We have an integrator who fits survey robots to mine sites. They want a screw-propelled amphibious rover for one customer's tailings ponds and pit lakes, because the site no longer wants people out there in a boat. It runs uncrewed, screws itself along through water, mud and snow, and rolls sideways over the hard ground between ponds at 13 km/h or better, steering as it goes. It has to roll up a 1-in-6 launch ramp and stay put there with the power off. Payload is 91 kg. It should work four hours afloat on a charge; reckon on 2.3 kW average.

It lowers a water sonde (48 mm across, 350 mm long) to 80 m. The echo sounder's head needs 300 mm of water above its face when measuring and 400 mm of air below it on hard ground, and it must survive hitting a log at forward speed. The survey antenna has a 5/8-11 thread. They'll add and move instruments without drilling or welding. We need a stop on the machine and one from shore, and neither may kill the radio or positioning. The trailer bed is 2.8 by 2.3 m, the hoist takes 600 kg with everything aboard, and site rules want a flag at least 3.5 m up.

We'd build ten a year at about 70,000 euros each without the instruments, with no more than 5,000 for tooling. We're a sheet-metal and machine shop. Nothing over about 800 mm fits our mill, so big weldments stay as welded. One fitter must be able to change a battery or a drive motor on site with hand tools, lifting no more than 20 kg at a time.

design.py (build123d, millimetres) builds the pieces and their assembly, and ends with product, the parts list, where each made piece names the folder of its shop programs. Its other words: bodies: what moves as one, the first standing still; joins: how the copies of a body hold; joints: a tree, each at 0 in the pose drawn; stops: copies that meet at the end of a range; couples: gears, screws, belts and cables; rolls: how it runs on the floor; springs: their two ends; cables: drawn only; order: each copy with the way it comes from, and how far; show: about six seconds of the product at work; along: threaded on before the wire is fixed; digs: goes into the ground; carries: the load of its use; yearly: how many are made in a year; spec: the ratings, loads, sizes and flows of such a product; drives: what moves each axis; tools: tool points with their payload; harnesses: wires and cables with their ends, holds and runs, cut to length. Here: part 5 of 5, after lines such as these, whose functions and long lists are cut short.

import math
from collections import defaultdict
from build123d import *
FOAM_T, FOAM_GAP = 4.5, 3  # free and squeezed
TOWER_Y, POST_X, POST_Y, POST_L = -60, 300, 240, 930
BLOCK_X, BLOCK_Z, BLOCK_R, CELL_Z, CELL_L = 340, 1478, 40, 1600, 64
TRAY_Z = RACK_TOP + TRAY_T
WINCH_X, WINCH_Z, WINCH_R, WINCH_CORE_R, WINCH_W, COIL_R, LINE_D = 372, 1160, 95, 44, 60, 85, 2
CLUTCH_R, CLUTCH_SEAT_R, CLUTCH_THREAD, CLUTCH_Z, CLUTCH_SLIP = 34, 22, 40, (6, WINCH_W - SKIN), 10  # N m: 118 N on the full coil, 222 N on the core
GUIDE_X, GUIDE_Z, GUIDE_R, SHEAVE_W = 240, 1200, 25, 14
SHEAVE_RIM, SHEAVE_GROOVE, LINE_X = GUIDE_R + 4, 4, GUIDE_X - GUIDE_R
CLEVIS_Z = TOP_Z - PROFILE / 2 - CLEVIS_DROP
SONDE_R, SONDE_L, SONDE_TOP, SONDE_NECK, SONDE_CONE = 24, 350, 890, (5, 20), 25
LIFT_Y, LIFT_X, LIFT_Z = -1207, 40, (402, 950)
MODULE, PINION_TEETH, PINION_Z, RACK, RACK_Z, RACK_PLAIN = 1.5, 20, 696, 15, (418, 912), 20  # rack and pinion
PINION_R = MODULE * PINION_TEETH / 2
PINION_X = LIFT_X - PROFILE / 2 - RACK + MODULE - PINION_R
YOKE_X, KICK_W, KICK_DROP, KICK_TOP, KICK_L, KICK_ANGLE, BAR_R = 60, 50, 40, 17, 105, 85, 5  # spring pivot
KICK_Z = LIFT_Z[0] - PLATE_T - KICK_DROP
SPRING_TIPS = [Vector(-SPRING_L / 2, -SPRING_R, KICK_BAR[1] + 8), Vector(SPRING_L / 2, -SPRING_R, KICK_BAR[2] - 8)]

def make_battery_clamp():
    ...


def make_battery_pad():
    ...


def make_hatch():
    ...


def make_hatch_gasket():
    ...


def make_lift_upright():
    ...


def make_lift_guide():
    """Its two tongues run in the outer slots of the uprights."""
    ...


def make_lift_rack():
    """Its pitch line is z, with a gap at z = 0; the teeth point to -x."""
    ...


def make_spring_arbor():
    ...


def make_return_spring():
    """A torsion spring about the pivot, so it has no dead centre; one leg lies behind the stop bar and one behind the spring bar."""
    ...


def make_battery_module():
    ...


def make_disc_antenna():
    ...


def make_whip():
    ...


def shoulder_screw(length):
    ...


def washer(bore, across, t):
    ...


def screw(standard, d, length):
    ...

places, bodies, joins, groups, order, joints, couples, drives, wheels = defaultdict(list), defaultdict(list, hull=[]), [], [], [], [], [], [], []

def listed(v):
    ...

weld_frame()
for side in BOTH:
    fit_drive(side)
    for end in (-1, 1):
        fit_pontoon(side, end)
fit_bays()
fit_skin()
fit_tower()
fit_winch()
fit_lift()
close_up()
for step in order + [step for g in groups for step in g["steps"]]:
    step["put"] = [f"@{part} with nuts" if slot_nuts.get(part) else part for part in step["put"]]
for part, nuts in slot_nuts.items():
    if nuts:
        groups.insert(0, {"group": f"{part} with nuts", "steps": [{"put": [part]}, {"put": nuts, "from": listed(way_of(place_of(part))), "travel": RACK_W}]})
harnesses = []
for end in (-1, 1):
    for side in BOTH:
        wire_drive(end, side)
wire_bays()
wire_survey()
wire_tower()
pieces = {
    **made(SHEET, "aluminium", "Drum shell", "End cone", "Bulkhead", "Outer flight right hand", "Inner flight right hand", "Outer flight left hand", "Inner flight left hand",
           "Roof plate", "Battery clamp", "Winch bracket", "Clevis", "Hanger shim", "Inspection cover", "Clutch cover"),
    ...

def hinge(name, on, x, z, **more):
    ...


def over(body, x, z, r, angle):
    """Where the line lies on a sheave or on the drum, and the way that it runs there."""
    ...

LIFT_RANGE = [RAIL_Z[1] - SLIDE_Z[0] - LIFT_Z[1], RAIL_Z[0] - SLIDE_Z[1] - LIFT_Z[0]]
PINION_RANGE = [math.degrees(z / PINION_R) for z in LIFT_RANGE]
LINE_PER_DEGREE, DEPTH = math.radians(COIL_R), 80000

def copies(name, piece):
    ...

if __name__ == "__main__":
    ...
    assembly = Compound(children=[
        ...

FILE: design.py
        *copies("Lift upright", make_lift_upright()),  # Lift upright
        *copies("Lift rack", make_lift_rack()),  # Lift rack
        *copies("Screw M6x20", screw("ISO7380", 6, 20)),  # Screw M6x20
        *copies("Lift guide", make_lift_guide()),  # Lift guide
        *copies("Return spring", make_return_spring()),  # Return spring
        *copies("Spring arbor", make_spring_arbor()),  # Spring arbor
        *copies("Screw M6x40", screw("ISO7380", 6, 40)),  # Screw M6x40
        *copies("Disc antenna", make_disc_antenna()),  # Disc antenna
        *copies("Whip", make_whip()),  # Whip
        *copies("Shoulder screw 8x25", shoulder_screw(25)),  # Shoulder screw 8x25
        *copies("Battery module", make_battery_module()),  # Battery module
        *copies("Battery clamp", make_battery_clamp()),  # Battery clamp
        *copies("Battery pad", make_battery_pad()),  # Battery pad
        *copies("Hatch gasket", make_hatch_gasket()),  # Hatch gasket
        *copies("Hatch spacer", washer(5.3, 10, FOAM_GAP)),  # Hatch spacer
        *copies("Hatch", make_hatch()),  # Hatch
    ])

product = {
    "name": "Screw-propelled amphibious survey rover",
    "yearly": 10,
    "pieces": pieces,
    "bodies": dict(bodies),
    "joins": joins,  # the welds are TIG, with 5356 filler, and run unbroken round pontoons and bays
    "joints": joints + [
        hinge("winch drum", "hull", WINCH_X, WINCH_Z, range=[-DEPTH / LINE_PER_DEGREE, 0]),  # the coil shrinks as it pays out, so the whole depth takes some 180 turns
        hinge("block", "hull", BLOCK_X, CLEVIS_Z, slack=True),
        hinge("guide sheave", "hull", GUIDE_X, GUIDE_Z), hinge("block sheave", "block", BLOCK_X, BLOCK_Z),
        {"name": "line", "type": "cord", "on": "hull", "moves": "sonde", "at": [LINE_X, TOWER_Y, GUIDE_Z], "axis": [0, 0, -1], "range": [0, DEPTH]},
        {"name": "lift", "type": "slide", "on": "hull", "moves": "lift", "at": [0, LIFT_Y, PINION_Z], "axis": [0, 0, 1], "range": LIFT_RANGE},
        {"name": "lift pinion", "type": "hinge", "on": "hull", "moves": "lift pinion", "at": [PINION_X, LIFT_Y, PINION_Z], "axis": [0, -1, 0], "range": PINION_RANGE},
        {"name": "sonar kick", "type": "hinge", "on": "lift", "moves": "sonar", "at": [0, LIFT_Y, KICK_Z], "axis": [1, 0, 0], "range": [0, KICK_ANGLE]}],
    "stops": [{"joint": "lift", "at": LIFT_RANGE[0], "between": ["Lift bridge-1", "Lift guide-2"]}, {"joint": "lift", "at": LIFT_RANGE[1], "between": ["Sonar yoke-1", "Lift guide-1"]},
              {"joint": "sonar kick", "at": 0, "between": ["Sonar arm-1", "Stop bar-1"]}, {"joint": "sonar kick", "at": KICK_ANGLE, "between": ["Sonar arm-1", "Stop bar-2"]},
              {"joint": "line", "at": 0, "between": ["Sonde-1", "Dock buffer-1"]}],
    "couples": couples + [{"follows": "lift", "drive": "lift pinion", "ratio": math.radians(PINION_R), "between": ["Lift rack-1", "Lift pinion-1"]},
                          {"follows": "line", "drive": "winch drum", "ratio": -LINE_PER_DEGREE, "drum": "Winch line-1"}],
    "drives": drives + [{"joint": "winch drum", "by": ["Winch motor-1", "Winch motor output-1"], "rated": CLUTCH_SLIP, "peak": CLUTCH_SLIP, "speed": 225, "brake": True},  # a snag slips the clutch
                        {"joint": "lift pinion", "by": ["Lift motor-1", "Lift motor output-1"], "rated": 8.5, "peak": 13, "speed": 78, "brake": True}],
    "tools": [{"on": "Payload tray-2", "at": [-POST_X, TOWER_Y, TRAY_Z], "payload_kg": 91}],  # both trays and the line share the payload
    "springs": [{"copy": "Return spring-1", "from": ["lift", listed(SPRING_TIPS[0] + (0, LIFT_Y, KICK_Z))], "to": ["sonar", listed(SPRING_TIPS[1] + (0, LIFT_Y, KICK_Z))]}],
    "rolls": {"along": [1, 0, 0], "wheels": wheels},
    "harnesses": harnesses,
    # 48 V, 200 A (225 A on a flat pack, at 85% from pack to shaft): four modules (9.2 kWh), two to each distribution unit, behind its remote isolator.
    # The master switch holds both isolators in, one by each pole; the front unit's pair passes through the contactor cables. With it off, all beyond the battery leads is dead.
    # Behind the isolators, each fused: the tie cable between the units (45 A), the charge socket (16 A), and the converter (5 A), which the key switch turns on.
    # Switched 48 V: contactor to each motor controller (49 A, 56 A at 42 V) and to the winch driver (9 A). Each controller and the winch driver feed their gearmotor and brake
    # by a motor cable, and read Hall sensors, encoder and thermistor by a feedback cable. The winch driver also reads load cell, line counter and home switch.
    # 24 V, 8 A: converter to payload computer (PoE to radio, camera and sounder) and to the safety board (autopilot; lift motor, 1.5 A).
    # 5 V, 0.2 A: the safety board's regulator, for its logic and the lift's encoder and end switches.
    # The stop has two wired channels, each through one contact of the button and one of the radio's stop receiver: RUN feeds the contactor coils, the winch's enable
    # and the lift's bridge, and COIL is their return. Either channel drops the contactors, and without power the brakes close. The board's transistor only arms the return.
    "cables": [{"d": LINE_D, "finish": "dark grey fabric", "through": [
        over("hull", WINCH_X, WINCH_Z, COIL_R + LINE_D / 2, 14), *[over("block", BLOCK_X, BLOCK_Z, BLOCK_R, a) for a in (14, 60, 110, 163)], *[over("hull", GUIDE_X, GUIDE_Z, GUIDE_R, a) for a in (163, 180)]]},
        {"d": LINE_D, "finish": "dark grey fabric", "through": [over("hull", GUIDE_X, GUIDE_Z, GUIDE_R, 180), ["sonde", [LINE_X, TOWER_Y, SONDE_TOP], [0, 0, -1]]]}],
    "order": groups + order,
    "show": [{"move": {"roll": 2100}, "seconds": 2}, {"move": {"lift pinion": PINION_RANGE[0] + 30, "winch drum": -380}, "seconds": 1.5},
             {"move": {"lift pinion": PINION_RANGE[1] - 30, "winch drum": 0}, "seconds": 1.5}, {"move": {"roll": 0, "lift pinion": 0}, "seconds": 2}],
    "carries": [{"on": ["Payload tray-1", "Payload tray-2"], "newtons": 900}],
    "digs": ["Sonde-1"],
    "spec": {"grams": 397000, "size": [2083, None, None], "volts": 48, "watts": 2300, "run_hours": 4, "use": "vehicle, outdoor, wet"}}
